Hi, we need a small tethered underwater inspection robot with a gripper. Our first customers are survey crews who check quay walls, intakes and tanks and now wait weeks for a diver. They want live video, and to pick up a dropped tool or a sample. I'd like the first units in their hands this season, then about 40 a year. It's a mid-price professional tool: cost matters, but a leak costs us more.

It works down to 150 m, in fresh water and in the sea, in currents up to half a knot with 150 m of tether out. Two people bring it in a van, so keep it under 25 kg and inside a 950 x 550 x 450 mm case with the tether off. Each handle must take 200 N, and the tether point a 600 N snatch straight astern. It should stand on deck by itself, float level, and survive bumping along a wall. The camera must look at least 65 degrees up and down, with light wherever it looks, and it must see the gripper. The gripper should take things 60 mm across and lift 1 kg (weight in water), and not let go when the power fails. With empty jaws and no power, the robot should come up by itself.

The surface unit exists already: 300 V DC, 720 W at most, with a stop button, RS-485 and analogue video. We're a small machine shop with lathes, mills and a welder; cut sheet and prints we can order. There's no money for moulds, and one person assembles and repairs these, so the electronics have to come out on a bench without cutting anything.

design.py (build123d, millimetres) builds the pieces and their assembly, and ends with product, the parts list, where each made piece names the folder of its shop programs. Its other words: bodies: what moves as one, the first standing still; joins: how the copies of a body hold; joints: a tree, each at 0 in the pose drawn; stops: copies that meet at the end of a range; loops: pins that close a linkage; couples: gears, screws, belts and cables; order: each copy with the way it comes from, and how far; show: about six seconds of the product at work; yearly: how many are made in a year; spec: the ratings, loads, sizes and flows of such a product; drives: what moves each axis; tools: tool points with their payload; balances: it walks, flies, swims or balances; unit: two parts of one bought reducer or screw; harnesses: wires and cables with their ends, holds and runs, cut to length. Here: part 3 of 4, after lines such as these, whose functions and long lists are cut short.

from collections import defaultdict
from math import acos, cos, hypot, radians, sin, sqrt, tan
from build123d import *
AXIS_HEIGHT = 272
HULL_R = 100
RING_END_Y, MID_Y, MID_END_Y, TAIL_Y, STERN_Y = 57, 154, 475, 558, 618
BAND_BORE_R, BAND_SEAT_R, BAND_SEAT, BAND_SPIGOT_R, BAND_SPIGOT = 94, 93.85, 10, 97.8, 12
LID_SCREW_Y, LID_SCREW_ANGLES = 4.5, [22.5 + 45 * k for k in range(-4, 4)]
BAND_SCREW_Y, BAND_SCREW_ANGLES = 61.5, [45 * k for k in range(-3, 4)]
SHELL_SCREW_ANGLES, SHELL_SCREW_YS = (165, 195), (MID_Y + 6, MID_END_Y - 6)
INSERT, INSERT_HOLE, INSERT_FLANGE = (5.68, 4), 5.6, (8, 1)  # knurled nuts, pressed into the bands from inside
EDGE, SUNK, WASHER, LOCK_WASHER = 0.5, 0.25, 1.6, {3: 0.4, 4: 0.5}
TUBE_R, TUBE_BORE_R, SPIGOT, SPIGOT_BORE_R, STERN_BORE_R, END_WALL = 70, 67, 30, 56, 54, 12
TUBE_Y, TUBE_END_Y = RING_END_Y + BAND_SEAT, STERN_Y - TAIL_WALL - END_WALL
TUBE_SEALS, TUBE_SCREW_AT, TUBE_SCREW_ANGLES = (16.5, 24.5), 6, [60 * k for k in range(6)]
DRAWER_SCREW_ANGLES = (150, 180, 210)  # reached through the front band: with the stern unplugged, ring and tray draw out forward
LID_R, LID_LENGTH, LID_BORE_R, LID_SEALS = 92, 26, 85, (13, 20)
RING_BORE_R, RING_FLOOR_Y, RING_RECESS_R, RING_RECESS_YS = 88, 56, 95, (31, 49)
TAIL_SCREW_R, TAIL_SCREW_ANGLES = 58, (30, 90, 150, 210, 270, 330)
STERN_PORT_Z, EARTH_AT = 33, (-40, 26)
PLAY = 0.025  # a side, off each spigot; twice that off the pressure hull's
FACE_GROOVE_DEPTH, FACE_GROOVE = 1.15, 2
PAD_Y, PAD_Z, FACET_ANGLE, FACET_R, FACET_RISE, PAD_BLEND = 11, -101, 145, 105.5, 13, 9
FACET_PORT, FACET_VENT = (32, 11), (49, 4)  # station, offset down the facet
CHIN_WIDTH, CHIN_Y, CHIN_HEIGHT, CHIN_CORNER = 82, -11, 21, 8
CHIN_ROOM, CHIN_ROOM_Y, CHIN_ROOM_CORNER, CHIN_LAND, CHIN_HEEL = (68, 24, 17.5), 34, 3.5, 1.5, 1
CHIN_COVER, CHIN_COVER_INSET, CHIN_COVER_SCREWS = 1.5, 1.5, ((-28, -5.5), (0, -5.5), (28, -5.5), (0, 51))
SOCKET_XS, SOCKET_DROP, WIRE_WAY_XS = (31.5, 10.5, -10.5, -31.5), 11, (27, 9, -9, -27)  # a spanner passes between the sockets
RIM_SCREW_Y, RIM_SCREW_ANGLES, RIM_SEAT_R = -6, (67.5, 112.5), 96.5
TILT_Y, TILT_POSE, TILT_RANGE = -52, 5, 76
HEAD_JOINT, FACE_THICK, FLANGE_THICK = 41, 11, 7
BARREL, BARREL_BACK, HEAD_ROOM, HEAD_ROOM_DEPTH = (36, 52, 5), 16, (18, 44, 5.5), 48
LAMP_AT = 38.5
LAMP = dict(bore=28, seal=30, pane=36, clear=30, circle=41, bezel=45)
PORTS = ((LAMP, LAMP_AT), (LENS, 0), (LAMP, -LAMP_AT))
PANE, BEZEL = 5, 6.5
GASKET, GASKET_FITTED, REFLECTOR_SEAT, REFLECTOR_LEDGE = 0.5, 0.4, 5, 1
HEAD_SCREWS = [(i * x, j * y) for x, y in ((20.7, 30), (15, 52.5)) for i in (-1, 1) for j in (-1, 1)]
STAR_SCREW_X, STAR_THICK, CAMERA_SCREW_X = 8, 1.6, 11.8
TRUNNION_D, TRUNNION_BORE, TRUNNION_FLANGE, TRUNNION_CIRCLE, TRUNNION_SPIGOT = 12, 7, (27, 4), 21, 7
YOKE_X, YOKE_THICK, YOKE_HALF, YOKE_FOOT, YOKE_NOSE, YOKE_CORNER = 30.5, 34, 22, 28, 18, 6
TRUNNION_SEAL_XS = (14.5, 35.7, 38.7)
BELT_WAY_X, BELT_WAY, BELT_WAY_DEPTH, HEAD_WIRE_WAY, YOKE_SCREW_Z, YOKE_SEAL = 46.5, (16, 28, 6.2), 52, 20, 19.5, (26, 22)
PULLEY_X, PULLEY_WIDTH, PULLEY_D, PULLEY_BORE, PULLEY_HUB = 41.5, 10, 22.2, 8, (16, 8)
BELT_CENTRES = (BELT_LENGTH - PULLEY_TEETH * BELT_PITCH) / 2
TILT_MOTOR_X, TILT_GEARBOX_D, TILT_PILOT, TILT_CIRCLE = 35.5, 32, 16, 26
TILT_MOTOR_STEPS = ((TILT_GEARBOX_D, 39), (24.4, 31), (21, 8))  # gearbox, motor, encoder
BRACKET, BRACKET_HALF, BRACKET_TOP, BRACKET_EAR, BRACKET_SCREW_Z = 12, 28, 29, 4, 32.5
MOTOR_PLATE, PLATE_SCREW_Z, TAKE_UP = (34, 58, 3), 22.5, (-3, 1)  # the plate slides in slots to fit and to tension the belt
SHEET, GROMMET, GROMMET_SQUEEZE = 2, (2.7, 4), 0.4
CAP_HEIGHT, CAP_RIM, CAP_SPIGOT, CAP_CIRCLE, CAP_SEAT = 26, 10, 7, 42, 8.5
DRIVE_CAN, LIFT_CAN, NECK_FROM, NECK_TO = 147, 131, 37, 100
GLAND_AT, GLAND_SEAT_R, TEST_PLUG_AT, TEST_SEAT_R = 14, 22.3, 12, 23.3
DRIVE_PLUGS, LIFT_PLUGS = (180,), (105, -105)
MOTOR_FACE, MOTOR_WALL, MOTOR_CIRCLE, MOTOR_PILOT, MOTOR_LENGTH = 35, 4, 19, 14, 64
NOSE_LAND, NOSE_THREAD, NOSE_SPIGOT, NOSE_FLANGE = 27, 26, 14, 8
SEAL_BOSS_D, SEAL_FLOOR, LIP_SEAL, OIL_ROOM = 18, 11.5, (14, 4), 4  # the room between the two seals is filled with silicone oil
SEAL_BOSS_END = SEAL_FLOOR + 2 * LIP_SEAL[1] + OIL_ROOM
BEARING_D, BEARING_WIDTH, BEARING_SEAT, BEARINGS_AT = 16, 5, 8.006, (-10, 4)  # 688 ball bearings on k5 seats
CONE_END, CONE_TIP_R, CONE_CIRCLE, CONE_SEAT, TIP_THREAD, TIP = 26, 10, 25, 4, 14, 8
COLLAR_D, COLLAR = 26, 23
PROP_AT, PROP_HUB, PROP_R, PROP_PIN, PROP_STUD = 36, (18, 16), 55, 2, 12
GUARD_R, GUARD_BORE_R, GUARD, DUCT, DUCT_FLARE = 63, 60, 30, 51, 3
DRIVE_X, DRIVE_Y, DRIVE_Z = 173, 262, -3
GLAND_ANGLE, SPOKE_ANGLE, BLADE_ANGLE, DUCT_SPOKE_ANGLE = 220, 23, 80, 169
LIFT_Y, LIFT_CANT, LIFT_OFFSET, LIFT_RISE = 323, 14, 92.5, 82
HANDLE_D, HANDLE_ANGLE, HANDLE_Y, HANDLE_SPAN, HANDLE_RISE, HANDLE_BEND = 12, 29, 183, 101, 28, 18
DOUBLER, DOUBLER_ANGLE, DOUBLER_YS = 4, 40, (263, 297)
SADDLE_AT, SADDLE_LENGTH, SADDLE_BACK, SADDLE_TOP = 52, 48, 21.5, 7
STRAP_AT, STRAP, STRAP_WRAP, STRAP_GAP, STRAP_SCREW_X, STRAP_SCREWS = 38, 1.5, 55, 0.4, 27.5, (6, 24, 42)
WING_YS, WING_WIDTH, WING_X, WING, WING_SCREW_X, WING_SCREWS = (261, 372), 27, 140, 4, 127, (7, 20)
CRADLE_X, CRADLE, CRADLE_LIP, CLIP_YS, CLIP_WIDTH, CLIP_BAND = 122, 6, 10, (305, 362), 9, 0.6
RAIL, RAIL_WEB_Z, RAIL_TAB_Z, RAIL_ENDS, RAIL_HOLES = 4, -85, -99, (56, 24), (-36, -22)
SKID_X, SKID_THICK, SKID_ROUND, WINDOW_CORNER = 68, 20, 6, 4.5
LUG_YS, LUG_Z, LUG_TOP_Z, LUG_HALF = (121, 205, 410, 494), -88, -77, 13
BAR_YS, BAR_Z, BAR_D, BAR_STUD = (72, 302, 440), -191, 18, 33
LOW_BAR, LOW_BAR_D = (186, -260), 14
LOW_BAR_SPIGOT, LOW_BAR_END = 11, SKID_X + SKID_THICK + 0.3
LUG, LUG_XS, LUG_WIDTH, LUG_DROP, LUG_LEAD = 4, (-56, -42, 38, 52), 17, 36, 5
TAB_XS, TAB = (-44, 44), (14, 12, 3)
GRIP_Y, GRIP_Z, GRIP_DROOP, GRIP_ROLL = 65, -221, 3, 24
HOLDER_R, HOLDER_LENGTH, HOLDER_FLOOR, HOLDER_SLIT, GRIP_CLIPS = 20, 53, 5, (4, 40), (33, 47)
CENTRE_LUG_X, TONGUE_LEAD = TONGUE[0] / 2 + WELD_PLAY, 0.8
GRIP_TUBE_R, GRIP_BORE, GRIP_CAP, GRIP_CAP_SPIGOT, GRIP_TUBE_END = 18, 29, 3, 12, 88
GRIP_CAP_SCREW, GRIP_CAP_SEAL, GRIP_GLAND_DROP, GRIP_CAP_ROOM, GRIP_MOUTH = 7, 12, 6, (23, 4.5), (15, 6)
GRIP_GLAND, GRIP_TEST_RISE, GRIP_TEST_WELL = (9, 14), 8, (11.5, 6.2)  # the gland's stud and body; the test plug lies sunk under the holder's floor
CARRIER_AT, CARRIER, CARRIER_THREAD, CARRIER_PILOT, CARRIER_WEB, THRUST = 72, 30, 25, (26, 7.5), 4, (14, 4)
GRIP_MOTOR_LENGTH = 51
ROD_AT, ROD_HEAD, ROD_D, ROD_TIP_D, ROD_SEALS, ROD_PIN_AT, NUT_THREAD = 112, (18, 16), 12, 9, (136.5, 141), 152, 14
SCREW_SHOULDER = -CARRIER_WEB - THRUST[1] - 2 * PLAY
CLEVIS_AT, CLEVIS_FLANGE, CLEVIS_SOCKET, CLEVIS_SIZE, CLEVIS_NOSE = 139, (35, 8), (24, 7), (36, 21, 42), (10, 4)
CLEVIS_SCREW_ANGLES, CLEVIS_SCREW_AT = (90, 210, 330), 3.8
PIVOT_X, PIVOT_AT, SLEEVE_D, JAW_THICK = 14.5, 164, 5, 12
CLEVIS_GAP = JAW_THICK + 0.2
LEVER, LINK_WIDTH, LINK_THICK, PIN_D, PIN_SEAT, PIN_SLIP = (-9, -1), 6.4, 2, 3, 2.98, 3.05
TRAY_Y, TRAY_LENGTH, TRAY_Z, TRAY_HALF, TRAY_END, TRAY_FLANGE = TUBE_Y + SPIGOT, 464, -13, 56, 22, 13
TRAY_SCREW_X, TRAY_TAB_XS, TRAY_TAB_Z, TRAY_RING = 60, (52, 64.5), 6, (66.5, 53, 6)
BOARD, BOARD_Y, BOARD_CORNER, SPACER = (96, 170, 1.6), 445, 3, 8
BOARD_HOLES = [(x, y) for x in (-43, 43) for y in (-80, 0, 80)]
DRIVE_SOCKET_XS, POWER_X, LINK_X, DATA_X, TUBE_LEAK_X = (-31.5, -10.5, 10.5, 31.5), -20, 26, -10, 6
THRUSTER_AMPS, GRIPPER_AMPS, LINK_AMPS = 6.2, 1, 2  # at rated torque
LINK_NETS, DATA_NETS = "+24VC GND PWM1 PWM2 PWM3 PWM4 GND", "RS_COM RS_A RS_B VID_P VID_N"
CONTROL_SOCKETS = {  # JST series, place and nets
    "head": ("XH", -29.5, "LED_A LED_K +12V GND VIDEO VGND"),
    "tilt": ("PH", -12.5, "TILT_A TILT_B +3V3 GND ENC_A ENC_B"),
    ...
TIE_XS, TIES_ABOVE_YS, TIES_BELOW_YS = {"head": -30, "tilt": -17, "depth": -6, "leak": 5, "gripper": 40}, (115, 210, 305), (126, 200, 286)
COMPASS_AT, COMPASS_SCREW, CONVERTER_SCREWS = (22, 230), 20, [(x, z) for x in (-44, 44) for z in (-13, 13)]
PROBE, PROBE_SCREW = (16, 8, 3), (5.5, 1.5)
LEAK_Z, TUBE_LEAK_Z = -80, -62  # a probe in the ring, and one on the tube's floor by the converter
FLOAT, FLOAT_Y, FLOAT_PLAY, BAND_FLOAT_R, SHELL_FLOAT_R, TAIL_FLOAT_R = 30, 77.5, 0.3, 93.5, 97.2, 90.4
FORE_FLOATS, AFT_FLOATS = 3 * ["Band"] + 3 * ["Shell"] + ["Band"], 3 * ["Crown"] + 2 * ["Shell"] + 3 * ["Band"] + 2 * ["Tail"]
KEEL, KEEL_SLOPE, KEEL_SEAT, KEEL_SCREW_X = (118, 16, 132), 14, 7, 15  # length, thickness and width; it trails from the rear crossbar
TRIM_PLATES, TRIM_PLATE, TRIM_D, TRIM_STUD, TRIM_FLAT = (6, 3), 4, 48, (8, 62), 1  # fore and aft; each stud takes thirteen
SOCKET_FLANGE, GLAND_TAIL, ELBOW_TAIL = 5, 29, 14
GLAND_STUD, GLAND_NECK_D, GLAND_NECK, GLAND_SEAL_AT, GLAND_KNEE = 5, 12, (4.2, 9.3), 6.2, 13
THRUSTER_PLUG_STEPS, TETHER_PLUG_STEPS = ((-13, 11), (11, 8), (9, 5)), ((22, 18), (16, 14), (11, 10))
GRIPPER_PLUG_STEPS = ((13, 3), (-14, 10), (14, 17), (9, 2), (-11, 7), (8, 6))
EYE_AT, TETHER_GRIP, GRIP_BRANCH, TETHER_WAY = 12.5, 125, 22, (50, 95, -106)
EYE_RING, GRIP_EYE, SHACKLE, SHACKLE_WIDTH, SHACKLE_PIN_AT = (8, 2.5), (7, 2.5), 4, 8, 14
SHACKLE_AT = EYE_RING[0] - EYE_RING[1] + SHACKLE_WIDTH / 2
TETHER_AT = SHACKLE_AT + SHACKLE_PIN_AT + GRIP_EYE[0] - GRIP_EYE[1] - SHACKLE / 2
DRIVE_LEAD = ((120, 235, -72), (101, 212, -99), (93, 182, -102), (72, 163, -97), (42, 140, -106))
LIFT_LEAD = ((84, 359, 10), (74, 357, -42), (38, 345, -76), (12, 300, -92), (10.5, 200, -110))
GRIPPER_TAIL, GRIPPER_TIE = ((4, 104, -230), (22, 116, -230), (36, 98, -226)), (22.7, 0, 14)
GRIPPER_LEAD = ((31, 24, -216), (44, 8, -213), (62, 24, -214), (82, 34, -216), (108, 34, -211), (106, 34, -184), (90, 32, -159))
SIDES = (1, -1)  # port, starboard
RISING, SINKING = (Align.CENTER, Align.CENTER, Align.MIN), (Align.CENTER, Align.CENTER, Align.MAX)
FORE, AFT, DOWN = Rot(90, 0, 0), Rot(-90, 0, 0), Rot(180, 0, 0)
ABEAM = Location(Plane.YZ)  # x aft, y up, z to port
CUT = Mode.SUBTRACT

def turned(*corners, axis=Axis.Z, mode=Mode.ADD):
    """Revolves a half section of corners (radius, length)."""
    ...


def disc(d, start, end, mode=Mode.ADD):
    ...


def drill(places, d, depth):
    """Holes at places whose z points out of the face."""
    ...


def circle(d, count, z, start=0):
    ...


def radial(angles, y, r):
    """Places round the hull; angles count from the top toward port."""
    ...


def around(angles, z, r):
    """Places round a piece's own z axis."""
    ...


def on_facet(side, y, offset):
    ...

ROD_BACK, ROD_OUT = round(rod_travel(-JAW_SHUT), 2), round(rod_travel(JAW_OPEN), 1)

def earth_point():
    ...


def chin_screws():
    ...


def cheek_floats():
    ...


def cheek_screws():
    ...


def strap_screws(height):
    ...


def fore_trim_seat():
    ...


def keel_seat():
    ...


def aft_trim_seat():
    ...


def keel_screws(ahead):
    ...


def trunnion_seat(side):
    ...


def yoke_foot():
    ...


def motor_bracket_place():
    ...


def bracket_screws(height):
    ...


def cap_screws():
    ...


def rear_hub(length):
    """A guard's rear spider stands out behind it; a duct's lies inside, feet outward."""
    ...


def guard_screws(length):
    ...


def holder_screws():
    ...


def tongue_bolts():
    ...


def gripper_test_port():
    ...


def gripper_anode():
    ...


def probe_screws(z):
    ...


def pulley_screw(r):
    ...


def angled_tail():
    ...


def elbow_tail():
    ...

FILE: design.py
def make_eye_bolt():
    with BuildPart() as eye:
        disc(6, -9.4, 0)
        turned((0, 0), (7.5, 0), (7.5, 2.5), (3, 4.5), (0, 4.5))
        with Locations(Pos(0, 0, EYE_AT) * FORE):
            Torus(*EYE_RING)
    return eye.part


def grip_branch():
    return Pos(0, 0, 24) * Rot(0, 50, 0)


def make_tether_grip():
    """The tether's aramid is potted in the cone behind the steel eye; the sleeve is moulded over both."""
    eye, wire = GRIP_EYE
    with BuildPart() as grip:
        turned((0, eye), (4, eye), (4, eye + wire), (9, 16, 4), (9, 44, 10), (7.5, 52, 10), (6, TETHER_GRIP, 1), (0, TETHER_GRIP))
        with Locations(FORE):
            Torus(eye, wire)
        with Locations(grip_branch()):
            Cylinder(5, GRIP_BRANCH, align=RISING)
    return grip.part


def shackle_pin():
    return Pos(0, SHACKLE_WIDTH / 2 + SHACKLE, SHACKLE_PIN_AT) * AFT


def make_shackle():  # its origin is the middle of its bow
    leg = (SHACKLE_WIDTH + SHACKLE) / 2
    with BuildPart() as shackle:
        with BuildLine(Plane.YZ):
            Line((-leg, SHACKLE_PIN_AT), (-leg, 0))
            CenterArc((0, 0), leg, 180, 180)
            Line((leg, 0), (leg, SHACKLE_PIN_AT))
        with BuildSketch(Plane(Pos(0, -leg, SHACKLE_PIN_AT))):
            Circle(SHACKLE / 2 - PLAY)
        sweep()
        eyes = [shackle_pin(), Rot(0, 0, 180) * shackle_pin()]
        with Locations(eyes):
            Cylinder(SHACKLE, SHACKLE, align=SINKING)
        drill(eyes[:1], SHACKLE + 0.2, SHACKLE)
        drill(eyes[1:], SHACKLE, SHACKLE)  # M4
    return shackle.part


def make_shackle_pin():
    length = SHACKLE_WIDTH + 2 * SHACKLE
    with BuildPart() as pin:
        turned((0, -length), (SHACKLE / 2, -length, -0.4), (SHACKLE / 2, 0), (3, 0), (3, 1.5), (0, 1.5))
        with BuildSketch(Plane.XZ):  # the head's hole takes a seizing wire
            with Locations((0, 4.5)):
                Circle(SHACKLE)
                Circle(1, mode=CUT)
        extrude(amount=1, both=True)
    return pin.part


def make_anode(d, height, stud_d, stud):
    with BuildPart() as anode:
        turned((0, -stud), (stud_d / 2, -stud), (stud_d / 2, 0), (d / 2, 0), (d / 2 - 1, height, 0.3 * height), (0, height))
    return anode.part


def make_converter():
    with BuildPart() as converter:
        Box(95, 34, 2, align=RISING)
        Box(80, 34, 11, align=RISING)
        drill([Pos(x, y, 2) for x, y in CONVERTER_SCREWS], 3.4, 2)
    return converter.part


def make_compass():
    with BuildPart() as compass:
        Box(22, 2 * COMPASS_SCREW + 8, 2, align=RISING)
        Box(22, 2 * COMPASS_SCREW - 10, 12, align=RISING)
        drill([Pos(0, k * COMPASS_SCREW, 2) for k in SIDES], 3.4, 2)
    return compass.part


def make_leak_probe():
    with BuildPart() as probe:
        Box(*PROBE, align=RISING)
        drill(probe_screws(PROBE[2]), 2.4, PROBE[2])
    return probe.part


# ---------------------------------------------------------------- places and order of assembly

HULL = Pos(0, 0, AXIS_HEIGHT)
HEAD = HULL * Pos(0, TILT_Y, 0) * Rot(90 - TILT_POSE, 0, 0)
GRIP = HULL * Pos(0, GRIP_Y, GRIP_Z) * Rot(90 + GRIP_DROOP, 0, 0)
JAWS = GRIP * Rot(0, 0, -GRIP_ROLL)
PORT_SEAL = Pos(0, 0, FACE_GROOVE_DEPTH / 2)
AHEAD, ASTERN, ABOVE, BELOW = (0, -1, 0), (0, 1, 0), (0, 0, 1), (0, 0, -1)

places, bodies, joins, joints, drives = defaultdict(list), defaultdict(list, frame=[]), [], [], []


def point(place, x=0, y=0, z=0):
    return [round(v, 3) for v in (place * Pos(x, y, z)).position]


def way(place, x=0, y=0, z=1):
    return [round(v, 6) for v in ((place * Pos(x, y, z)).position - place.position).normalized()]


def copy(name, place, body=None):
    places[name].append(place)
    label = f"{name}-{len(places[name])}"
    if body:
        bodies[body].append(label)
    return label


class Bench:
    """The steps of a sub-assembly, with places in its frame. come: 1 or -1 along a piece's own z, or a way in that frame."""

    def __init__(self, name, frame, body=None):
        self.name, self.frame, self.body, self.steps = name, frame, body, []

    def put(self, name, at=Location(), come=1, travel=40, body=None, join=None, **how):
        labels, moves = [], defaultdict(list)
        for place in at if isinstance(at, list) else [at]:
            place = self.frame * place
            labels.append(copy(name, place, body or self.body))
            moves[tuple(way(place, z=come) if come in SIDES else way(self.frame, *come))].append(labels[-1])
        self.steps += [{"put": group, **(how or {"from": list(move), "travel": travel})} for move, group in moves.items()]
        joins.extend([label, *join] for label in labels if join)
        return labels if isinstance(at, list) else labels[0]

    def unit(self, fixed, moving, at, body, come=1, travel=40, shift=0):
        """The fixed and the moving part of a bought unit."""
        first = self.put(fixed, at, come, travel, "frame")
        second = copy(moving, self.frame * at * Pos(0, 0, shift), body)
        self.steps[-1]["put"].append(second)
        return first, second

    def mount(self, other, come, travel):
        self.steps += [{"group": other.name, "steps": other.steps}, {"put": ["@" + other.name], "from": way(self.frame, *come), "travel": travel}]


def bond(bench, screw, d, seats, bonded=1):
    """Screws; under the first ones a toothed washer bites into a bare spot, and carries earth and anode across the joint."""
    bench.put("Earth lock washer" if d == 4 else "Small lock washer", seats[:bonded])
    bench.put(screw, [p * Pos(0, 0, LOCK_WASHER[d]) for p in seats[:bonded]] + seats[bonded:])


def hinge(name, moves, place, on="frame", **more):
    joints.append({"name": name, "type": "hinge", "on": on, "moves": moves, "at": point(place), "axis": way(place), **more})


def thruster(name, frame, side, lift, spokes, blades):
    """frame: the cap's seam, z toward the propeller, x toward the gland."""
    kind, length, extra, ring, ring_length = ("Lift", LIFT_CAN, COLLAR, "Duct", DUCT) if lift else ("Drive", DRIVE_CAN, 0, "Guard", GUARD)
    body, end, spin = name + " propeller", Pos(0, 0, length), Rot(0, 0, blades)
    spindle = Bench(name + " spindle", frame * end * spin, body)
    shaft = spindle.put(kind + " shaft")
    spindle.put("Bearing spacer", Pos(0, 0, BEARINGS_AT[0] + BEARING_WIDTH), -1, body="frame")
    for at, come in zip(BEARINGS_AT, (-1, 1)):
        joins.append([spindle.unit("Bearing outer ring", "Bearing inner ring", Pos(0, 0, at), body, come, 90)[1], shaft, "press"])
    nose = Bench(name + " nose", frame * end)
    housing = nose.put("Bearing housing")
    nose.mount(spindle, BELOW, 110)
    nose.put("Circlip", Pos(0, 0, BEARINGS_AT[0] - 1), -1)
    nose.put("Nose O-ring", Pos(0, 0, -3.2), -1)
    nose.put("Lip seal", Pos(0, 0, SEAL_FLOOR), travel=80, join=(housing, "press"))
    nose.put("Lantern ring", Pos(0, 0, SEAL_FLOOR + LIP_SEAL[1]), travel=80)
    nose.put("Lip seal", Pos(0, 0, SEAL_BOSS_END - LIP_SEAL[1]), travel=80, join=(housing, "press"))
    nose.put("Seal cone", Pos(0, 0, NOSE_FLANGE), travel=90)
    nose.put("Screw M2x8", circle(CONE_CIRCLE, 4, NOSE_FLANGE + CONE_SEAT, 45))
    motor = Bench(name + " motor", frame * Pos(0, 0, length - MOTOR_FACE), body)
    by = couple(motor, "Thruster gearmotor", "Thruster gearmotor output", spin)
    cap = Bench(name + " cap", frame)
    cap.put("Thruster cap")
    cap.put("Cap O-ring", Pos(0, 0, CAP_SPIGOT / 2))
    entry = Bench(name + " gland", frame * around([0], GLAND_AT, GLAND_SEAT_R)[0])
    gland = entry.put("Elbow gland" if lift else "Angled gland")
    entry.put("Shaft O-ring", Pos(0, 0, GLAND_SEAL_AT), -1)
    entry.put("Gland nut", come=-1)
    entry.put("Gland O-ring", PORT_SEAL, -1)

    unit = Bench(name, frame)
    unit.motor, unit.gland = by[0], gland
    unit.can = unit.put(kind + " can")
    unit.mount(motor, BELOW, 150)
    unit.put("Screw M2.5x8", circle(MOTOR_CIRCLE, 4, length - MOTOR_FACE + MOTOR_WALL), travel=50)
    unit.mount(nose, ABOVE, 40)
    unit.mount(entry, (1, 0, 0), 40)
    unit.put("Test plug", around(LIFT_PLUGS if lift else DRIVE_PLUGS, TEST_PLUG_AT, TEST_SEAT_R))
    unit.mount(cap, BELOW, 20)
    unit.put("Screw M2x12", cap_screws())
    if lift:
        collar = Bench(name + " collar", frame * end * Pos(0, 0, CONE_END))
        collar.put("Shaft bush", Pos(0, 0, COLLAR - 9), -1, join=(collar.put("Duct collar"), "press"))
        unit.mount(collar, ABOVE, 70)
    hub = end * Pos(0, 0, CONE_END + extra) * Rot(0, 0, spokes)
    propeller = end * Pos(0, 0, PROP_AT + extra) * spin
    unit.put("Front spider", hub)
    unit.put("Pin 3x14", propeller * around([0], PROP_PIN, -7)[0], travel=20, body=body, join=(shaft, "press"))
    unit.put("Right propeller" if side > 0 else "Left propeller", propeller, body=body)
    unit.put("Washer M6", propeller * Pos(0, 0, PROP_HUB[1]), body=body)
    unit.put("Nut M6", propeller * Pos(0, 0, PROP_HUB[1] + WASHER), body=body)
    unit.put(ring, hub, travel=60)
    screws = [hub * p for p in guard_screws(ring_length)]
    unit.put("Button screw M2.5x8", screws[:8], travel=10)
    unit.put(ring + " spider", hub * rear_hub(ring_length), ABOVE)
    unit.put("Button screw M2.5x5", screws[8:], travel=10)
    hinge(name, body, frame * end)
    drives.append({"joint": name, "by": by, "rated": 0.4, "peak": 0.7, "speed": 15000, "brake": False})  # moored, rated torque gives 35 N at 2060 rpm
    return unit

def couple(bench, motor, output, spin=Location()):
    """A gearmotor with the slotted coupling on its shaft."""
    parts = [bench.put(motor, body="frame"), copy(output, bench.frame * spin, bench.body)]
    bench.steps[-1]["put"] = parts
    bench.put("Coupling", spin * Pos(0, 0, 1))
    bench.put("Set screw", spin * around([0], 6, 5.5)[0])
    return parts


def lift_frame(side):
    """At a vertical thruster's cap seam: y outboard, z down its axis."""
    return Pos(0, LIFT_Y, 0) * Rot(0, 0, 90 - side * 90) * Rot(0, -LIFT_CANT, 0) * Location(Plane((LIFT_OFFSET, 0, LIFT_RISE), (0, 1, 0), (0, 0, -1)))


def drive_frame(side):
    """At a horizontal thruster's cap seam: x up, z aft."""
    return Location(Plane((side * DRIVE_X, DRIVE_Y, DRIVE_Z), (0, 0, 1), (0, 1, 0)))


def camera_head():
    head = Bench("head", HEAD, "head")
    joint, face = Pos(0, 0, HEAD_JOINT), Pos(0, 0, HEAD_JOINT + FACE_THICK)
    sunk = Pos(0, 0, -FACE_GROOVE_DEPTH / 2)
    head.put("Head body")
    head.put("Camera", joint)
    head.put("Lamp", [joint * Pos(0, k * LAMP_AT) for k in SIDES])
    head.put("Screw M2x5", [joint * Pos(side * x, y, STAR_THICK) for side in SIDES for x, y in ((CAMERA_SCREW_X, 0), (STAR_SCREW_X, LAMP_AT), (STAR_SCREW_X, -LAMP_AT))])
    for side, name in zip(SIDES, ("Drive trunnion", "Cable trunnion")):
        trunnion = Bench(name.lower(), HEAD * trunnion_seat(side), "head")
        label = trunnion.put(name)
        if side < 0:
            trunnion.put("Trunnion grommet", Pos(0, 0, -TRUNNION_SPIGOT), -1, join=(label, "press"))
        for x, come in zip(TRUNNION_SEAL_XS, (-1, 1, 1)):
            trunnion.put("Shaft O-ring", Pos(0, 0, x - BARREL[0] / 2), come)
        head.mount(trunnion, (side, 0, 0), 20)
        head.put("Screw M2.5x8", [trunnion_seat(side) * p for p in circle(TRUNNION_CIRCLE, 4, TRUNNION_FLANGE[1], 45)])
    head.put("Head O-ring", joint * sunk)
    head.put("Face plate", joint)
    head.put("Screw M2.5x12", [joint * Pos(x, y, -FLANGE_THICK) * DOWN for x, y in HEAD_SCREWS], travel=16)
    head.put("Reflector", [joint * Pos(0, k * LAMP_AT, REFLECTOR_SEAT) for k in SIDES])
    for port, y in PORTS:
        kind, at = "Lamp" if port is LAMP else "Lens", face * Pos(0, y)
        head.put(kind + " O-ring", at * sunk)
        head.put(kind + " window", at)
        head.put(kind + " gasket", at * Pos(0, 0, PANE + (GASKET_FITTED - GASKET) / 2))
        head.put(kind + " bezel", at)
        head.put("Screw M2x10", [at * p for p in circle(port["circle"], 6, BEZEL)])
    return head


def nose_unit():
    """The head in its yokes, on the lid, with the tilt drive."""
    nose = Bench("nose", HULL)
    nose.mount(camera_head(), AHEAD, 10)
    yokes = [Location(Plane((side * YOKE_X, TILT_Y, 0), ASTERN, (side, 0, 0))) for side in SIDES]
    for side, at in zip(SIDES, yokes):
        yoke = Bench(SIDE_NAMES[side] + " yoke", HULL * at)
        yoke.put("Yoke bush", come=-1, join=(yoke.put("Yoke"), "press"))
        yoke.put("Yoke O-ring", yoke_foot() * Pos(0, 0, -FACE_GROOVE_DEPTH / 2))
        nose.mount(yoke, (side, 0, 0), 40)
    nose.put("Lid grommet", Pos(-BELT_WAY_X, END_WALL, 0) * FORE, -1, join=(nose.put("Front lid", come=ASTERN), "press"))
    for side in SIDES:
        bond(nose, "Screw M4x20", 4, [Pos(side * BELT_WAY_X, END_WALL, k * YOKE_SCREW_Z) * AFT for k in SIDES])
    nose.put("Motor bracket", motor_bracket_place(), ASTERN)
    nose.put("Screw M3x10", [motor_bracket_place() * p for p in bracket_screws(BRACKET_EAR)])
    face, hub = Pos(TILT_MOTOR_X, TILT_Y + BELT_CENTRES, 0), Pos(0, 0, PULLEY_X - TILT_MOTOR_X)
    motor = Bench("tilt motor", HULL * face * ABEAM)
    motor.put("Motor plate")
    by = motor.unit("Tilt gearmotor", "Tilt gearmotor output", Location(), "tilt pulley", -1)
    motor.put("Button screw M3x8", circle(TILT_CIRCLE, 4, MOTOR_PLATE[2], 45))
    motor.put("Motor pulley", hub, body="tilt pulley")
    motor.put("Pulley screw", hub * pulley_screw(PULLEY_HUB[0] / 2 - 0.5), body="tilt pulley")
    nose.mount(motor, ASTERN, 40)  # slid forward in its slots, so that the belt goes on slack and the head's pulley slips into its loop
    nose.put("Tilt belt", Pos(PULLEY_X + PULLEY_WIDTH / 2, TILT_Y + BELT_CENTRES / 2, 0) * ABEAM, in_place="threaded")
    pulley = HULL.inverse() * HEAD * Rot(0, 90, 0) * Pos(0, 0, PULLEY_X)
    nose.put("Head pulley", pulley, body="head", travel=25)
    nose.put("Pulley washer", pulley * Pos(0, 0, PULLEY_WIDTH), body="head", travel=25)
    nose.put("Button screw M3x6", pulley * Pos(0, 0, PULLEY_WIDTH + 1), body="head", travel=25)
    clamps = [face * ABEAM * Pos(0, k * PLATE_SCREW_Z, MOTOR_PLATE[2]) for k in SIDES]
    nose.put("Washer M4", clamps, travel=20)
    nose.put("Button screw M4x14", [p * Pos(0, 0, 0.8) for p in clamps], travel=20)  # tightened with the motor drawn aft by 90 N
    for side, at in zip(SIDES, yokes):
        plug = Bench(SIDE_NAMES[side] + " yoke plug", HULL * at * Pos(0, 0, YOKE_THICK))
        plug.put("Yoke plug")
        plug.put("Plug O-ring", Pos(0, 0, -2.2))
        nose.mount(plug, (side, 0, 0), 20)
    hinge("tilt", "head", HEAD * Rot(0, -90, 0), range=[-TILT_RANGE - TILT_POSE, TILT_RANGE - TILT_POSE])
    hinge("tilt motor", "tilt pulley", HULL * face * Rot(0, -90, 0))
    drives.append({"joint": "tilt", "by": list(by), "rated": 1, "peak": 2, "speed": 45, "brake": False})
    return nose


def electronics():
    tray = Bench("tray", HULL)
    deck, end = TRAY_Z + SHEET, TRAY_Y + TRAY_LENGTH
    tray.put("Tray", Pos(0, TRAY_Y, 0))
    tray.put("Tray ring", Pos(0, end, 0) * AFT)
    tray.put("Screw M3x12", [Pos(side * TRAY_SCREW_X, end + TRAY_RING[2], 0) * AFT for side in SIDES])
    tray.put("Nut M3", [Pos(side * TRAY_SCREW_X, end - SHEET, 0) * FORE for side in SIDES], travel=10)
    probe = Pos(0, end, TUBE_LEAK_Z) * FORE
    tray.put("Leak probe", probe)
    tray.put("Screw M2x8", [probe * p for p in probe_screws(PROBE[2])])
    posts = [Pos(x, BOARD_Y + y, 0) for x, y in BOARD_HOLES]
    tray.put("Stud spacer", [p * Pos(0, 0, deck) for p in posts])
    tray.put("Spacer", [p * Pos(0, 0, TRAY_Z) * DOWN for p in posts])
    for name, at in (("Control board", CONTROL_BOARD), ("Drive board", DRIVE_BOARD)):
        tray.put(name, at)
        tray.put("Button screw M3x5", [at * Pos(x, y, BOARD[2]) for x, y in BOARD_HOLES])
    tray.put("Compass", Pos(*COMPASS_AT, deck))
    tray.put("Button screw M3x5", [Pos(*COMPASS_AT, deck + 2) * Pos(0, k * COMPASS_SCREW) for k in SIDES])
    return tray


def stern_unit():
    stern = Bench("stern", HULL * Pos(0, TUBE_END_Y, 0))
    stern.put("Rear bulkhead")
    for at in TUBE_SEALS:
        stern.put("Tube O-ring", Pos(0, -at, 0) * FORE)
    stern.put("Converter", FORE)
    stern.put("Screw M3x8", [Pos(x, -2, z) * FORE for x, z in CONVERTER_SCREWS])
    stern.put("Earth lock washer", earth_point())
    stern.put("Earth screw", earth_point() * Pos(0, 0, 1.3))  # over the washer and the wire's ring lug
    stern.put("Tether socket", Pos(0, END_WALL, STERN_PORT_Z) * AFT)
    stern.put("Anode", Pos(0, END_WALL, -STERN_PORT_Z) * AFT)
    return stern


def sealed_port(bench, at, name="Lead socket"):
    fitting = Bench(f"{name.lower()} {len(places[name]) + 1}", bench.frame * at)
    fitting.put(name)
    fitting.put("Port O-ring", PORT_SEAL, -1)
    bench.mount(fitting, way(at), 40)


def midbody_weldment():
    """TIG welded in a jig, then powder coated."""
    jig = Bench("midbody", HULL)
    weld, top = (jig.put("Midbody", Pos(0, MID_Y, 0)), "weld"), DRIVE_Z + CRADLE / 2
    jig.put("Doubler", Pos(0, DOUBLER_YS[0], 0) * Rot(0, DOUBLER_ANGLE - 180, 0), AHEAD, 160, join=weld)
    for side in SIDES:
        out, turn = (side, 0, 0), Rot(0, 0, 90 - side * 90)
        jig.put("Saddle", lift_frame(side) * Pos(0, 0, SADDLE_AT), tuple(way(lift_frame(side), 0, 1, 0)), join=weld)
        ends = [p for y in (HANDLE_Y, HANDLE_Y + HANDLE_SPAN) for p in radial([side * HANDLE_ANGLE], y, HULL_R)]
        feet = jig.put("Handle foot", ends, join=weld)
        handle = jig.put("Handle", ends[0])
        joins.extend([handle, foot, "weld"] for foot in feet)
        for y in WING_YS:
            wing = jig.put("Wing", Pos(side * HULL_R, y + WING_WIDTH / 2, top) * turn * Pos(0, -WING_WIDTH / 2), out, join=weld)
            joins.append([jig.put("Gusset", Pos(side * HULL_R, y + WING / 2, 0) * turn * FORE * Pos(0, 0, -WING / 2), out, join=weld), wing, "weld"])
        for y, spin in ((LUG_YS[0], 0), (LUG_YS[3], 180)):
            jig.put("Hull rail", Pos(side * (SKID_X - RAIL / 2), y, LUG_Z) * Rot(0, 0, spin) * ABEAM * Pos(0, 0, -RAIL / 2), BELOW, join=weld)
    return jig


def float_block(name, first, kinds):
    """Slabs glued into one block; it slides on dry, and the fairings shut it in."""
    block, last = Bench(name, HULL), None
    for k, kind in enumerate(kinds, first):
        last = block.put(kind + " float", Pos(0, FLOAT_Y + k * FLOAT, 0) * AFT, join=last and (last, "glue"))
    return block


def band_unit(name, station, screws_at):
    """A band with its inserts; the shell's screws clamp on their ends, not on the plastic."""
    band = Bench(name.lower(), HULL)
    inside = [p * DOWN for p in radial(SHELL_SCREW_ANGLES, screws_at, sqrt(BAND_BORE_R**2 - INSERT_FLANGE[0] ** 2 / 4))]
    band.put("Band insert", inside, join=(band.put(name, Pos(0, station, 0)), "press"))
    return band


def trim_stack(bench, at, count):
    bench.put("Trim stud", at)
    for k in range(count):
        bench.put("Trim plate", at * Pos(0, 0, k * TRIM_PLATE), travel=TRIM_STUD[1] + 5)
    bench.put("Nut M6", at * Pos(0, 0, count * TRIM_PLATE), travel=TRIM_STUD[1])


def outboard(side, x, y, z):
    return Pos(side * x, y, z) * Rot(0, side * 90, 0) * Rot(0, 0, 90)


def skid_unit():
    front = Bench("tool bar", HULL * Pos(0, BAR_YS[0], BAR_Z))
    weld = (front.put("Tool bar", ABEAM), "weld")  # TIG, the centre lugs clamped to a gauge block
    front.put("Centre lug", [Pos(x, 0, 0) * ABEAM for x in (CENTRE_LUG_X, -CENTRE_LUG_X - LUG)], (0, 1, -1), join=weld)
    front.put("Tool lug", [Pos(x, 0, 0) * ABEAM for x in LUG_XS], (0, 1, -1), join=weld)
    for spin, come in ((0, ASTERN), (180, AHEAD)):
        front.put("Tie tab", [Rot(0, 0, spin) * Rot(12, 0, 0) * Pos(x, BAR_D / 2, -WING / 2) for x in TAB_XS], come, join=weld)
    keel = Pos(0, BAR_YS[2], BAR_Z) * ABEAM
    rear = Bench("keel", HULL * keel)
    rear.put("Keel bar")
    rear.put("Keel weight", keel_seat(), tuple(way(keel_seat(), 1, 0, 0)))
    rear.put("Screw M6x25", [keel_seat() * p for p in keel_screws(2 * KEEL_SEAT)])
    skid, outer = Bench("skid", HULL), SKID_X + SKID_THICK
    skid.put("Skid plate", Pos(-outer, 0, 0) * ABEAM)
    skid.mount(front, (1, 0, 0), 50)
    skid.put("Crossbar", Pos(0, BAR_YS[1], BAR_Z) * ABEAM)
    skid.mount(rear, (1, 0, 0), 50)
    skid.put("Low bar", Pos(0, *LOW_BAR) * ABEAM)
    skid.put("Screw M8x30", outboard(-1, LOW_BAR_END, *LOW_BAR))
    skid.put("Skid plate", Pos(SKID_X, 0, 0) * ABEAM)
    skid.put("Screw M8x30", outboard(1, LOW_BAR_END, *LOW_BAR))
    skid.put("Washer M8", [outboard(side, outer, y, BAR_Z) for side in SIDES for y in BAR_YS])
    skid.put("Nut M8", [outboard(side, outer + WASHER, y, BAR_Z) for side in SIDES for y in BAR_YS])
    trim_stack(skid, Pos(0, *LOW_BAR) * ABEAM * fore_trim_seat(), TRIM_PLATES[0])
    trim_stack(skid, keel * aft_trim_seat(), TRIM_PLATES[1])
    return skid


def gripper_unit():
    front = CARRIER_AT + CARRIER
    motor = Bench("gripper motor", JAWS * Pos(0, 0, CARRIER_AT), "lead screw")
    by = couple(motor, "Gripper gearmotor", "Gripper gearmotor output")
    rod = Bench("rod", JAWS, "rod")
    push_rod = rod.put("Push rod", Pos(0, 0, ROD_AT))
    rod.put("Lead nut", Pos(0, 0, ROD_AT), -1)
    rod.put("Rod buffer", Pos(0, 0, ROD_AT + ROD_HEAD[1]), join=(push_rod, "press"))
    for at in ROD_SEALS:
        rod.put("Shaft O-ring", Pos(0, 0, at))
    drive = Bench("gripper drive", JAWS)
    drive.put("Motor carrier", Pos(0, 0, CARRIER_AT))
    drive.unit("Thrust bearing", "Thrust washer", Pos(0, 0, front), "lead screw", shift=THRUST[1] - 1.2)
    drive.put("Lead screw", Pos(0, 0, front), body="lead screw")
    drive.unit("Thrust bearing", "Thrust washer", Pos(0, 0, front - CARRIER_WEB) * DOWN, "lead screw", shift=THRUST[1] - 1.2)
    drive.put("Thrust nut", Pos(0, 0, front + SCREW_SHOULDER) * DOWN, body="lead screw")
    drive.mount(motor, BELOW, 30)
    drive.put("Screw M2.5x35", circle(MOTOR_CIRCLE, 2, front))
    drive.mount(rod, ABOVE, 30)

    unit = Bench("gripper", JAWS)
    unit.put("Gripper barrel", Pos(0, 0, GRIP_TUBE_END))
    unit.put("Barrel O-ring", Pos(0, 0, GRIP_TUBE_END - 3.2), -1)
    unit.mount(drive, BELOW, 100)
    pin = Pos(0, 0, ROD_PIN_AT) * AFT
    for side in SIDES:
        lever = (side * (PIVOT_X + LEVER[0]), 0, PIVOT_AT + LEVER[1] - ROD_PIN_AT)
        unit.put("Jaw link", Location(Plane((0, -side * 0.05, ROD_PIN_AT), lever, (0, -side, 0))), ABOVE, body=SIDE_NAMES[side] + " link")
    unit.put("Pin 3x12", pin * Pos(0, 0, -JAW_THICK / 2), body="rod", join=(push_rod, "press"))
    unit.put("Clevis", Pos(0, 0, CLEVIS_AT))
    unit.put("Countersunk screw", around(CLEVIS_SCREW_ANGLES, CLEVIS_AT + CLEVIS_SCREW_AT, CLEVIS_FLANGE[0] / 2 - SUNK))
    joints.append({"name": "grip", "type": "slide", "on": "frame", "moves": "rod", "at": point(JAWS, z=ROD_SEALS[0]), "axis": way(JAWS), "range": [ROD_BACK, ROD_OUT]})
    for side, name in zip(SIDES, ("Tongue jaw", "Forked jaw")):
        jaw, link, pivot = SIDE_NAMES[side] + " jaw", SIDE_NAMES[side] + " link", Pos(side * PIVOT_X, 0, PIVOT_AT)
        lever = pivot * Pos(side * LEVER[0], 0, LEVER[1]) * AFT
        finger = Bench(jaw, JAWS * pivot)
        blade = finger.put(name, Rot(0, 0, 90 - side * 90) * FORE, body=jaw)
        finger.put("Jaw bush", AFT * Pos(0, 0, -JAW_THICK / 2), body=jaw, join=(blade, "press"))
        finger.put("Pivot sleeve", AFT * Pos(0, 0, -CLEVIS_GAP / 2))
        unit.mount(finger, (side, 0, 0.3), 40)
        unit.put("Screw M3x20", pivot * AFT * Pos(0, 0, CLEVIS_SIZE[1] / 2))
        unit.put("Link pin", lever * Pos(0, 0, -JAW_THICK / 2), -1, body=jaw)  # a greased slip fit, shut in by the clevis
        unit.put("Pin plug", lever * DOWN * Pos(0, 0, CLEVIS_SIZE[1] / 2 - SUNK))
        hinge(jaw, jaw, JAWS * pivot * AFT)
        hinge(link, link, JAWS * pin, on="rod")
        loops.append({"between": [link, jaw], "at": point(JAWS * lever), "axis": way(JAWS * lever)})
    unit.put("Gripper anode", Pos(0, 0, CLEVIS_AT) * gripper_anode())  # the clevis's bare countersinks and the drive's bare threads carry it to barrel, rod and links
    level = Rot(0, 0, GRIP_ROLL)
    unit.put("Gripper tube", level * Pos(0, 0, GRIP_CAP), -1, 80)
    cap = Bench("gripper cap", GRIP)
    cap.put("Gripper cap")
    cap.put("Gripper O-ring", Pos(0, 0, GRIP_CAP_SEAL))
    sealed_port(cap, Pos(0, -GRIP_GLAND_DROP, 0) * DOWN, "Gripper gland")
    cap.put("Test plug", gripper_test_port())
    unit.mount(cap, BELOW, 30)
    unit.put("Countersunk screw", [level * p for p in around((0, 180), GRIP_CAP_SCREW, GRIP_TUBE_R - SUNK)])
    holder = unit.put("Gripper holder", level, -1, 80)
    unit.put("Screw M3x8", [level * p for p in holder_screws()])
    for at, spin in zip(GRIP_CLIPS[::-1], (-80, -55)):
        unit.put("Gripper clip", level * Pos(0, 0, at) * Rot(0, 0, spin) * Rot(0, 180, 0), travel=90, join=(holder, "clamp"))
    hinge("lead screw", "lead screw", JAWS * Pos(0, 0, front))
    drives.append({"joint": "grip", "by": by, "rated": 600, "peak": 900, "speed": 2.5, "brake": False})  # 40 N at the tips at peak; the screw locks itself
    return unit


SIDE_NAMES, loops = {1: "port", -1: "starboard"}, []
CONTROL_BOARD = Pos(0, BOARD_Y, TRAY_Z + SHEET + SPACER)
DRIVE_BOARD = Pos(0, BOARD_Y, TRAY_Z - SPACER) * Rot(0, 180, 0)
CHIN_SOCKETS = [Pos(x, RING_END_Y, PAD_Z - SOCKET_DROP) * AFT for x in SOCKET_XS]
TETHER_PLUG = Pos(0, TUBE_END_Y + END_WALL + 7, STERN_PORT_Z) * AFT
EYE = Location(Plane((0, STERN_Y, -TAIL_SCREW_R), (TETHER_WAY[0], 0, TETHER_WAY[2]), ASTERN))
PULL = Vector(TETHER_WAY).normalized()
TETHER = Location(Plane((EYE * Pos(0, 0, EYE_AT)).position + PULL * TETHER_AT, PULL * PULL.Y - Vector(ASTERN), PULL))

drive_units = [thruster(SIDE_NAMES[s] + " drive", HULL * drive_frame(s) * Rot(0, 0, s * GLAND_ANGLE), s, False, s * (SPOKE_ANGLE - GLAND_ANGLE), s * (BLADE_ANGLE - GLAND_ANGLE)) for s in SIDES]
lift_units = [thruster(SIDE_NAMES[s] + " lift", HULL * lift_frame(s) * Rot(0, 0, 90 - s * LIFT_PLUGS[0]), s, True, s * DUCT_SPOKE_ANGLE, 0) for s in SIDES]

rov = Bench("vehicle", HULL)
rov.put("Front ring")
for at in TUBE_SEALS:
    rov.put("Tube O-ring", Pos(0, TUBE_Y + at, 0) * AFT)
sealed_port(rov, on_facet(1, *FACET_PORT) * Rot(0, 0, 30))
rov.put("Depth sensor", on_facet(-1, *FACET_PORT) * Rot(0, 0, 30))
rov.put("Vent plug", on_facet(1, *FACET_VENT))
rov.put("Leak probe", Pos(0, RING_FLOOR_Y, LEAK_Z) * FORE, travel=70, join=("Front ring-1", "glue"))
nose = nose_unit()
for at in LID_SEALS:
    nose.put("Lid O-ring", Pos(0, at, 0) * AFT)
rov.mount(nose, AHEAD, 60)
bond(rov, "Screw M3x16", 3, radial(LID_SCREW_ANGLES, LID_SCREW_Y, HULL_R))
chin = Bench("chin", HULL)
chin.put("Chin box", Pos(0, 0, PAD_Z))
for at in CHIN_SOCKETS:
    sealed_port(chin, at * Rot(0, 0, 30))
chin.put("Chin O-ring", Pos(0, CHIN_ROOM_Y, PAD_Z - FACE_GROOVE_DEPTH / 2))
rov.mount(chin, BELOW, 30)
bond(rov, "Screw M3x20", 3, [Pos(0, 0, PAD_Z) * p for p in chin_screws()])
cover = Pos(0, 0, PAD_Z - CHIN_HEIGHT - CHIN_COVER)
rov.put("Chin cover", cover, -1)
rov.put("Button screw M3x6", [cover * Pos(x, y) * DOWN for x, y in CHIN_COVER_SCREWS])
rov.mount(electronics(), ASTERN, 30)
rov.put("Screw M3x8", [Pos(side * TRAY_SCREW_X, TRAY_Y + SHEET, 0) * AFT for side in SIDES])
rov.put("Pressure tube", Pos(0, TUBE_Y, 0), ASTERN, 500)
bond(rov, "Button screw M4x8", 4, radial(DRAWER_SCREW_ANGLES, TUBE_Y + TUBE_SCREW_AT, TUBE_R), 2)
rov.mount(stern_unit(), ASTERN, 50)
rov.mount(band_unit("Front band", RING_END_Y, SHELL_SCREW_YS[0]), ASTERN, 590)
rov.put("Screw M3x12", radial(BAND_SCREW_ANGLES, BAND_SCREW_Y, HULL_R))
rov.mount(float_block("fore floats", 0, FORE_FLOATS), ASTERN, 570)
rov.mount(midbody_weldment(), ASTERN, 570)
rov.put("Button screw M4x8", radial(SHELL_SCREW_ANGLES, SHELL_SCREW_YS[0], HULL_R))
rov.mount(float_block("aft floats", len(FORE_FLOATS), AFT_FLOATS), ASTERN, 360)
bond(rov, "Button screw M4x8", 4, radial(TUBE_SCREW_ANGLES, TUBE_END_Y - TUBE_SCREW_AT, TUBE_R), 2)
rov.mount(band_unit("Rear band", MID_END_Y, SHELL_SCREW_YS[1]), ASTERN, 180)
rov.put("Button screw M4x8", radial(SHELL_SCREW_ANGLES, SHELL_SCREW_YS[1], HULL_R))
rov.put("Tail cap", Pos(0, TAIL_Y, 0), ASTERN, 90)
rov.put("Button screw M4x10", [p * AFT for p in radial(TAIL_SCREW_ANGLES, STERN_Y, TAIL_SCREW_R)])
rov.put("Eye bolt", EYE)
for side, lift, drive in zip(SIDES, lift_units, drive_units):
    turn = Rot(0, 90 - side * 90, 0)
    cheek = Bench(SIDE_NAMES[side] + " cheek", HULL * turn)
    cheek.put("Cheek float", cheek_floats(), ASTERN, 50, join=(cheek.put("Cheek"), "press"))
    rov.mount(cheek, AHEAD, 130)
    rov.put("Screw M3x20", [turn * p for p in cheek_screws()])
    rov.put("Screw M3x12", [turn * p for p in radial(RIM_SCREW_ANGLES, RIM_SCREW_Y, RIM_SEAT_R)])
    saddle, out = lift_frame(side) * Pos(0, 0, SADDLE_AT), tuple(way(lift_frame(side), 0, 1, 0))
    rov.mount(lift, out, 130)
    rov.put("Strap", saddle, out, join=(lift.can, "clamp"))
    rov.put("Button screw M3x8", [saddle * p for p in strap_screws(SADDLE_TOP + STRAP_GAP + STRAP)])
    axis = Pos(side * DRIVE_X, 0, DRIVE_Z)
    cradle = rov.put("Cradle", axis * Pos(0, WING_YS[0], 0) * turn, (side, 0, 0))
    bolts = [Pos(side * WING_SCREW_X, y + at, DRIVE_Z) for y in WING_YS for at in WING_SCREWS]
    rov.put("Button screw M4x16", [p * Pos(0, 0, CRADLE / 2 + WING) for p in bolts])
    rov.put("Nut M4", [p * DOWN * Pos(0, 0, CRADLE / 2) for p in bolts], travel=12)
    rov.mount(drive, (side, 0, 0), 60)
    clips = rov.put("Thruster clip", [axis * Pos(0, y, 0) * Rot(0, 0, 90 - side * 90) * AFT for y in CLIP_YS], join=(drive.can, "clamp"), in_place="opened")
    joins += [[clip, cradle, "clamp"] for clip in clips]
rov.put("Thruster plug", [at * Pos(0, 0, SOCKET_FLANGE) * Rot(0, 0, 30) for at in CHIN_SOCKETS], travel=15)
rov.mount(skid_unit(), BELOW, 80)
nuts = [outboard(side, SKID_X - RAIL, y, LUG_Z) * DOWN for y in LUG_YS for side in SIDES]
rov.put("Nut M6", nuts[:-2], BELOW, 200)
rov.put("Nut M6", nuts[-2:], path=[[0, 0, -30], [0, 120, 0]])  # over the keel
rov.put("Washer M6", [outboard(side, SKID_X + SKID_THICK, y, LUG_Z) for side in SIDES for y in LUG_YS])
rov.put("Screw M6x35", [outboard(side, SKID_X + SKID_THICK + WASHER, y, LUG_Z) for side in SIDES for y in LUG_YS])
rov.mount(gripper_unit(), tuple(way(GRIP)), 60)
bolts = [HULL.inverse() * GRIP * p for p in tongue_bolts()]
rov.put("Hexagon bolt", [p * Pos(0, 0, CENTRE_LUG_X + LUG) for p in bolts], travel=25)
rov.put("Nut M5", [p * DOWN * Pos(0, 0, CENTRE_LUG_X + LUG) for p in bolts], travel=10)
rov.put("Gripper plug", on_facet(1, *FACET_PORT) * Pos(0, 0, SOCKET_FLANGE))
rov.put("Tether plug", TETHER_PLUG)
bow = TETHER * Pos(0, 0, SHACKLE_AT - TETHER_AT)
rov.put("Shackle", bow, join=("Eye bolt-1", "linked"), turn={"at": point(HULL * bow), "axis": way(bow, 1, 0, 0), "angle": 90},
        path=[[-2.5 * v for v in way(bow)], [30 * v for v in way(bow, 0, 1, 0)]])
grip = rov.put("Tether grip", TETHER)
rov.put("Shackle pin", bow * shackle_pin(), travel=20, join=(grip, "linked"))


# ---------------------------------------------------------------- wiring
# 300 V, 2.4 A   from the surface unit, whose breaker and stop button cut it: tether, Tether socket, Converter, all within the earthed Rear bulkhead
# 24 V, 27 A     from the Converter: drive board; each thruster has an 8 A fuse, three half bridges and a current limit, and its lead passes the chin box
# 24 V, 2 A      from the drive board's 3 A fuse: control board; both lamps in series on its AL8860, through the starboard trunnion
# 12 V, 1.5 A    from the control board's R-78B12: camera; tilt and gripper motors on a DRV8871 each, limited to 0.5 and 1.5 A; the gate drivers have an R-78C
# 3.3 V, 0.1 A   from an R-78C on each board: controllers, tilt encoder, compass, depth sensor, leak probes, RS-485, video driver
# 3.3 V, floating, from the ADM2587E: the tether's side of RS-485, with a common core of its own; video passes a transformer; each line has a 650 V blocker and a clamp
# The gripper's current is read by a shunt: opening ends at 0.5 A, on the buffer. Heave is ramped, and eased when the compass reads 10 degrees of pitch
# The tether has three cores of 1 mm2 (150 m lose 14 V), a screened twisted pair each for video and RS-485, and an aramid braid of 3 kN that is potted to the grip's eye.
# Beyond the length drawn, clip-on floats carry its 30 g a metre in water
harnesses = []
PHASES, HEAVY, LIGHT, FINE = (("A", "blue"), ("B", "yellow"), ("C", "white")), "AWG18 silicone", "AWG24 silicone", "AWG26 PTFE"
THREADED = {"fitted_in_place": True}  # its housing goes on after the wires are threaded
COLOURS = {"+24VC": "red", "+12V": "orange", "+3V3": "red", "GND": "black", "VGND": "brown", "RS_COM": "brown", "VIDEO": "yellow"}
TETHER_KIND, TETHER_D = "3x1.0 + 1x0.14 + 2x2x0.14 screened twisted-pair aramid", 7.6
TETHER_CORES = (("+300V", "red", 2.4), ("0V", "black", 2.4), ("PE", "green-yellow", 0),
                *((net, f"{colour} 0.14 mm2", 0.1) for net, colour in zip(DATA_NETS.split(), ("brown", "white", "blue", "violet", "grey"))))


def end(on, by, place, **more):
    """An end whose wires leave along the place's z, in a row along its x."""
    return {"on": on, "by": by, "at": point(place), "out": way(place), "row": way(place, 1, 0, 0), **more}


def via(*points, side=1, frame=HULL):
    return [point(frame, side * x, y, z) for x, y, z in points]


def ties(x, stations, z):
    names = ("fore tie", *("middle tie",) * (len(stations) - 2), "aft tie")
    return {name: {"tie": "Tray-1", "at": point(HULL, x, y, z), "along": list(ASTERN)} for name, y in zip(names, stations)}


def straight(nets, first, second, size, amps):
    """Pin for pin between two ends."""
    spare = iter(("white", "blue", "violet", "grey"))
    return [[net, f"{first}.{k}", f"{second}.{k}", f"{size} {COLOURS.get(net) or next(spare)}", amps] for k, net in enumerate(nets.split(), 1)]


def harness(name, after, ends, runs, holds=None, cover=None, **conductors):
    """A None in a run stands for the next of this harness's free lengths."""
    lengths = iter(FREE_LENGTHS.get(name.removeprefix("port ").removeprefix("starboard "), ()))
    runs = [[next(lengths, 0) if item is None else item for item in run] for run in runs]
    if cover:
        runs = [{"via": run, "cover": cover} for run in runs]
    harnesses.append({"name": name, **({"after": after} if after else {}), "ends": ends, "holds": holds or {}, "runs": runs, **conductors})


def lead(name, gland, plug, points, kind, d, cores, holds=None):
    """A yellow cable in the water."""
    cable = {"kind": f"{kind} yellow PUR cable", "d": d, "from": "gland", "to": "plug", "cores": [[net, str(k), str(k), *rest] for k, (net, *rest) in enumerate(cores, 1)]}
    harness(name, None, {"gland": gland, "plug": plug}, [["gland", None, *points, "plug"]], holds, cables=[cable])


def control_end(name):
    return {"board": "Control board-1", "ref": f"J{[*CONTROL_SOCKETS, 'link', 'data', 'tube leak'].index(name) + 1}"}


def over_tray(name, unit, points, size, amps):
    """From a unit in the front ring, over the tray, to the control board."""
    harness(name, "@tray", {"unit": unit, "board": control_end(name) | THREADED}, [["unit", None, *via(*points), "fore tie", None, "middle tie", None, "aft tie", None, "board"]],
            ties(TIE_XS[name], TIES_ABOVE_YS, TRAY_Z + SHEET + 1.4), wires=straight(CONTROL_SOCKETS[name][2], "unit", "board", size, amps))


FREE_LENGTHS = {
    "drive motor": (46,), "lift motor": (33,), "drive lead": (245,), "lift lead": (445,), "drive feed": (175, 76, 88, 72), "lift feed": (175, 76, 88, 72),
    "gripper lead": (178, 195), "gripper motor": (48,), "gripper": (152, 97, 97, 57), "tilt": (135, 97, 97, 57), "depth": (152, 97, 97, 57), "leak": (123, 97, 97, 57), "compass": (63, 57),
    "head": (12.3, 19, 92, 165, 97, 97, 57, 50, 50), "link": (80,), "tube leak": (95,),
    "24 V": (265,), "data": (265,), "300 V": (65,), "earth": (48,), "tether tail": (615,), "tether": (318,),
}

for k, (side, lift) in enumerate(((1, False), (1, True), (-1, True), (-1, False))):
    unit, x, socket = (lift_units if lift else drive_units)[side < 0], WIRE_WAY_XS[k], HULL * CHIN_SOCKETS[k]
    nets, gland = " ".join(f"M{k + 1}{phase}" for phase, _ in PHASES), unit.frame * around([0], GLAND_AT, GLAND_SEAT_R)[0]
    back = unit.frame * Pos(-5, 0, (LIFT_CAN if lift else DRIVE_CAN) - MOTOR_FACE - MOTOR_LENGTH) * DOWN * Rot(0, 0, 90)
    harness(unit.name + " motor", f"@{unit.name} gland", {"motor": end(unit.motor, "lead", back, pitch=2.4), "gland": end(unit.gland, "solder", gland * Pos(0, 0, -GLAND_STUD) * DOWN * Rot(0, 0, 90), pitch=2.4)},
            [["motor", None, "gland"]], wires=straight(nets, "motor", "gland", HEAVY, THRUSTER_AMPS))
    tail = gland * (elbow_tail() * Pos(0, 0, ELBOW_TAIL) if lift else angled_tail() * Pos(0, 0, GLAND_TAIL))
    plug = end(f"Lead socket-{k + 2}", "M12 power 3", socket * Pos(0, 0, SOCKET_FLANGE + sum(step[1] for step in THRUSTER_PLUG_STEPS)), drawn=f"Thruster plug-{k + 1}", keyed="numbered sleeves")
    lead(unit.name + " lead", end(unit.gland, "mould", tail), plug, via(*(LIFT_LEAD if lift else DRIVE_LEAD), side=side), "3x1.5", 7,
         [(net, colour, THRUSTER_AMPS) for net, (_, colour) in zip(nets.split(), PHASES)])
    ends = {"socket": end(f"Lead socket-{k + 2}", "lead", socket * Pos(0, 0, -7) * DOWN, pitch=2.4), "board": {"board": "Drive board-1", "ref": f"J{k + 1}", "keyed": "tied to reach its own socket only", **THREADED}}
    harness(unit.name + " feed", "@tray", ends, [["socket", None, *via((x, CHIN_ROOM_Y, -98), (x, CHIN_ROOM_Y, -75), (x, 58, -36)), "fore tie", None, "middle tie", None, "aft tie", None, "board"]],
            ties(-DRIVE_SOCKET_XS[k], TIES_BELOW_YS, TRAY_Z - 2.2), wires=straight(nets, "socket", "board", HEAVY, THRUSTER_AMPS))

GRIPPER_PORT = HULL * on_facet(1, *FACET_PORT)
lead("gripper lead", end("Gripper gland-1", "mould", GRIP * Pos(0, -GRIP_GLAND_DROP, -GRIP_GLAND[1]) * DOWN),
     end("Lead socket-1", "M12 power 3", GRIPPER_PORT * Pos(0, 0, SOCKET_FLANGE + sum(step[1] for step in GRIPPER_PLUG_STEPS)), drawn="Gripper plug-1", keyed="coded insert"),
     [*via(*GRIPPER_TAIL), "tie", None, *via(*GRIPPER_LEAD)], "2x0.5", 5.2, (("GRIP_A", "brown", GRIPPER_AMPS), ("GRIP_B", "blue", GRIPPER_AMPS)),
     {"tie": {"tie": "Gripper holder-1", "at": point(GRIP, *GRIPPER_TIE), "along": way(GRIP)}})
harness("gripper motor", "Gripper tube-1", {"motor": end("Gripper gearmotor-1", "lead", GRIP * Pos(0, 7, CARRIER_AT - GRIP_MOTOR_LENGTH) * DOWN, pitch=1.5),
                                            "gland": end("Gripper gland-1", "solder", GRIP * Pos(0, -GRIP_GLAND_DROP, GRIP_GLAND[0]), pitch=1.5)},
        [["motor", None, *via((7, 6, 13.5), (10, -4, 16.5), frame=GRIP), "gland"]], wires=straight("GRIP_A GRIP_B", "motor", "gland", FINE, GRIPPER_AMPS))
over_tray("gripper", end("Lead socket-1", "lead", GRIPPER_PORT * Pos(0, 0, -7) * DOWN, pitch=2), ((36, 36, -62), (38, 44, -25), (41, 80, -8)), LIGHT, GRIPPER_AMPS)
over_tray("tilt", end("Tilt gearmotor-1", "lead", HULL * Pos(TILT_MOTOR_X - sum(step[1] for step in TILT_MOTOR_STEPS) + 4, TILT_Y + BELT_CENTRES + 10.5, 0) * AFT, pitch=1),
          ((-26, 66, 16), (-12, 80, 32)), FINE, 0.3)  # with slack to draw the lid
over_tray("depth", end("Depth sensor-1", "lead", HULL * on_facet(-1, *FACET_PORT) * Pos(0, 0, -12) * DOWN, pitch=1), ((-36, 34, -62), (-32, 42, -28), (-12, 75, -9)), FINE, 0.01)
over_tray("leak", end("Leak probe-1", "lead", HULL * Pos(0, RING_FLOOR_Y - 1.5, LEAK_Z + 4), pitch=1), ((0, 53, -45), (3, 75, -10)), FINE, 0.01)
harness("compass", "@tray", {"unit": end("Compass-1", "lead", HULL * Pos(*COMPASS_AT, TRAY_Z + SHEET + 8) * Pos(0, COMPASS_SCREW - 5) * AFT, pitch=1), "board": control_end("compass")},
        [["unit", None, "aft tie", None, "board"]], {"aft tie": ties(COMPASS_AT[0], TIES_ABOVE_YS, TRAY_Z + SHEET + 1.4)["aft tie"]},
        wires=straight(CONTROL_SOCKETS["compass"][2], "unit", "board", FINE, 0.03))

harness("head", "@tray",
        {"camera": end("Camera-1", "lead", HEAD * Pos(0, 0, HEAD_JOINT - 20) * DOWN, pitch=1), "board": control_end("head") | THREADED,
         **{name: end(f"Lamp-{n}", "solder", HEAD * Pos(0, k * (LAMP_AT - 10), HEAD_JOINT + STAR_THICK) * Rot(k * 90, 0, 0), pitch=2, after=f"Lamp-{n}") for n, (name, k) in enumerate(zip(("upper", "lower"), SIDES), 1)}},
        [["camera", None, "fork", None, "trunnion", None, *via((-38, TILT_Y, 0), (-BELT_WAY_X, TILT_Y + 12, 0)), "lid", None,
          *via((-58, 34, 8), (-44, 48, 30), (-36, 76, 24)), "fore tie", None, "middle tie", None, "aft tie", None, "board"],
         *([name, None, *via((0, k * 16, 36), (0, k * 12, 19), frame=HEAD), "fork"] for name, k in zip(("upper", "lower"), SIDES))],
        {"fork": {"at": point(HEAD, z=9), "along": way(HEAD, z=-1)},
         "trunnion": {"by": "Trunnion grommet-1", "at": point(HEAD, TRUNNION_SPIGOT - BARREL[0] / 2 - GROMMET[1] / 2), "along": [-1, 0, 0]},
         "lid": {"by": "Lid grommet-1", "at": point(HULL, -BELT_WAY_X, END_WALL - GROMMET[1] / 2), "along": list(ASTERN)},
         **ties(TIE_XS["head"], TIES_ABOVE_YS, TRAY_Z + SHEET + 1.4)},
        wires=[["LED_A", "board.1", "upper.1", FINE + " white", 1.2], ["LED_LINK", "upper.2", "lower.1", FINE + " grey", 1.2], ["LED_K", "lower.2", "board.2", FINE + " blue", 1.2],
               *([net, f"camera.{k}", f"board.{k + 2}", f"{FINE} {COLOURS[net]}", 0.1] for k, net in enumerate(CONTROL_SOCKETS["head"][2].split()[2:], 1))])

STERN = HULL * Pos(0, TUBE_END_Y, 0) * FORE  # x to port, y up, z forward
harness("link", "@tray", {"drive": {"board": "Drive board-1", "ref": "J6"}, "control": control_end("link")},
        [["drive", None, *via((LINK_X, 552, -26), (LINK_X, 563, TRAY_Z + 1), (LINK_X, 552, 2)), "control"]], wires=straight(LINK_NETS, "drive", "control", LIGHT, LINK_AMPS))
harness("tube leak", "@tray", {"unit": end("Leak probe-2", "lead", HULL * Pos(0, TRAY_Y + TRAY_LENGTH - 1.5, TUBE_LEAK_Z + 4), pitch=1), "board": control_end("tube leak")},
        [["unit", None, *via((3, 561, -40), (TUBE_LEAK_X, 566, -16), (TUBE_LEAK_X + 10, 558, -6)), "board"]], wires=straight(CONTROL_SOCKETS["leak"][2], "unit", "board", FINE, 0.01))
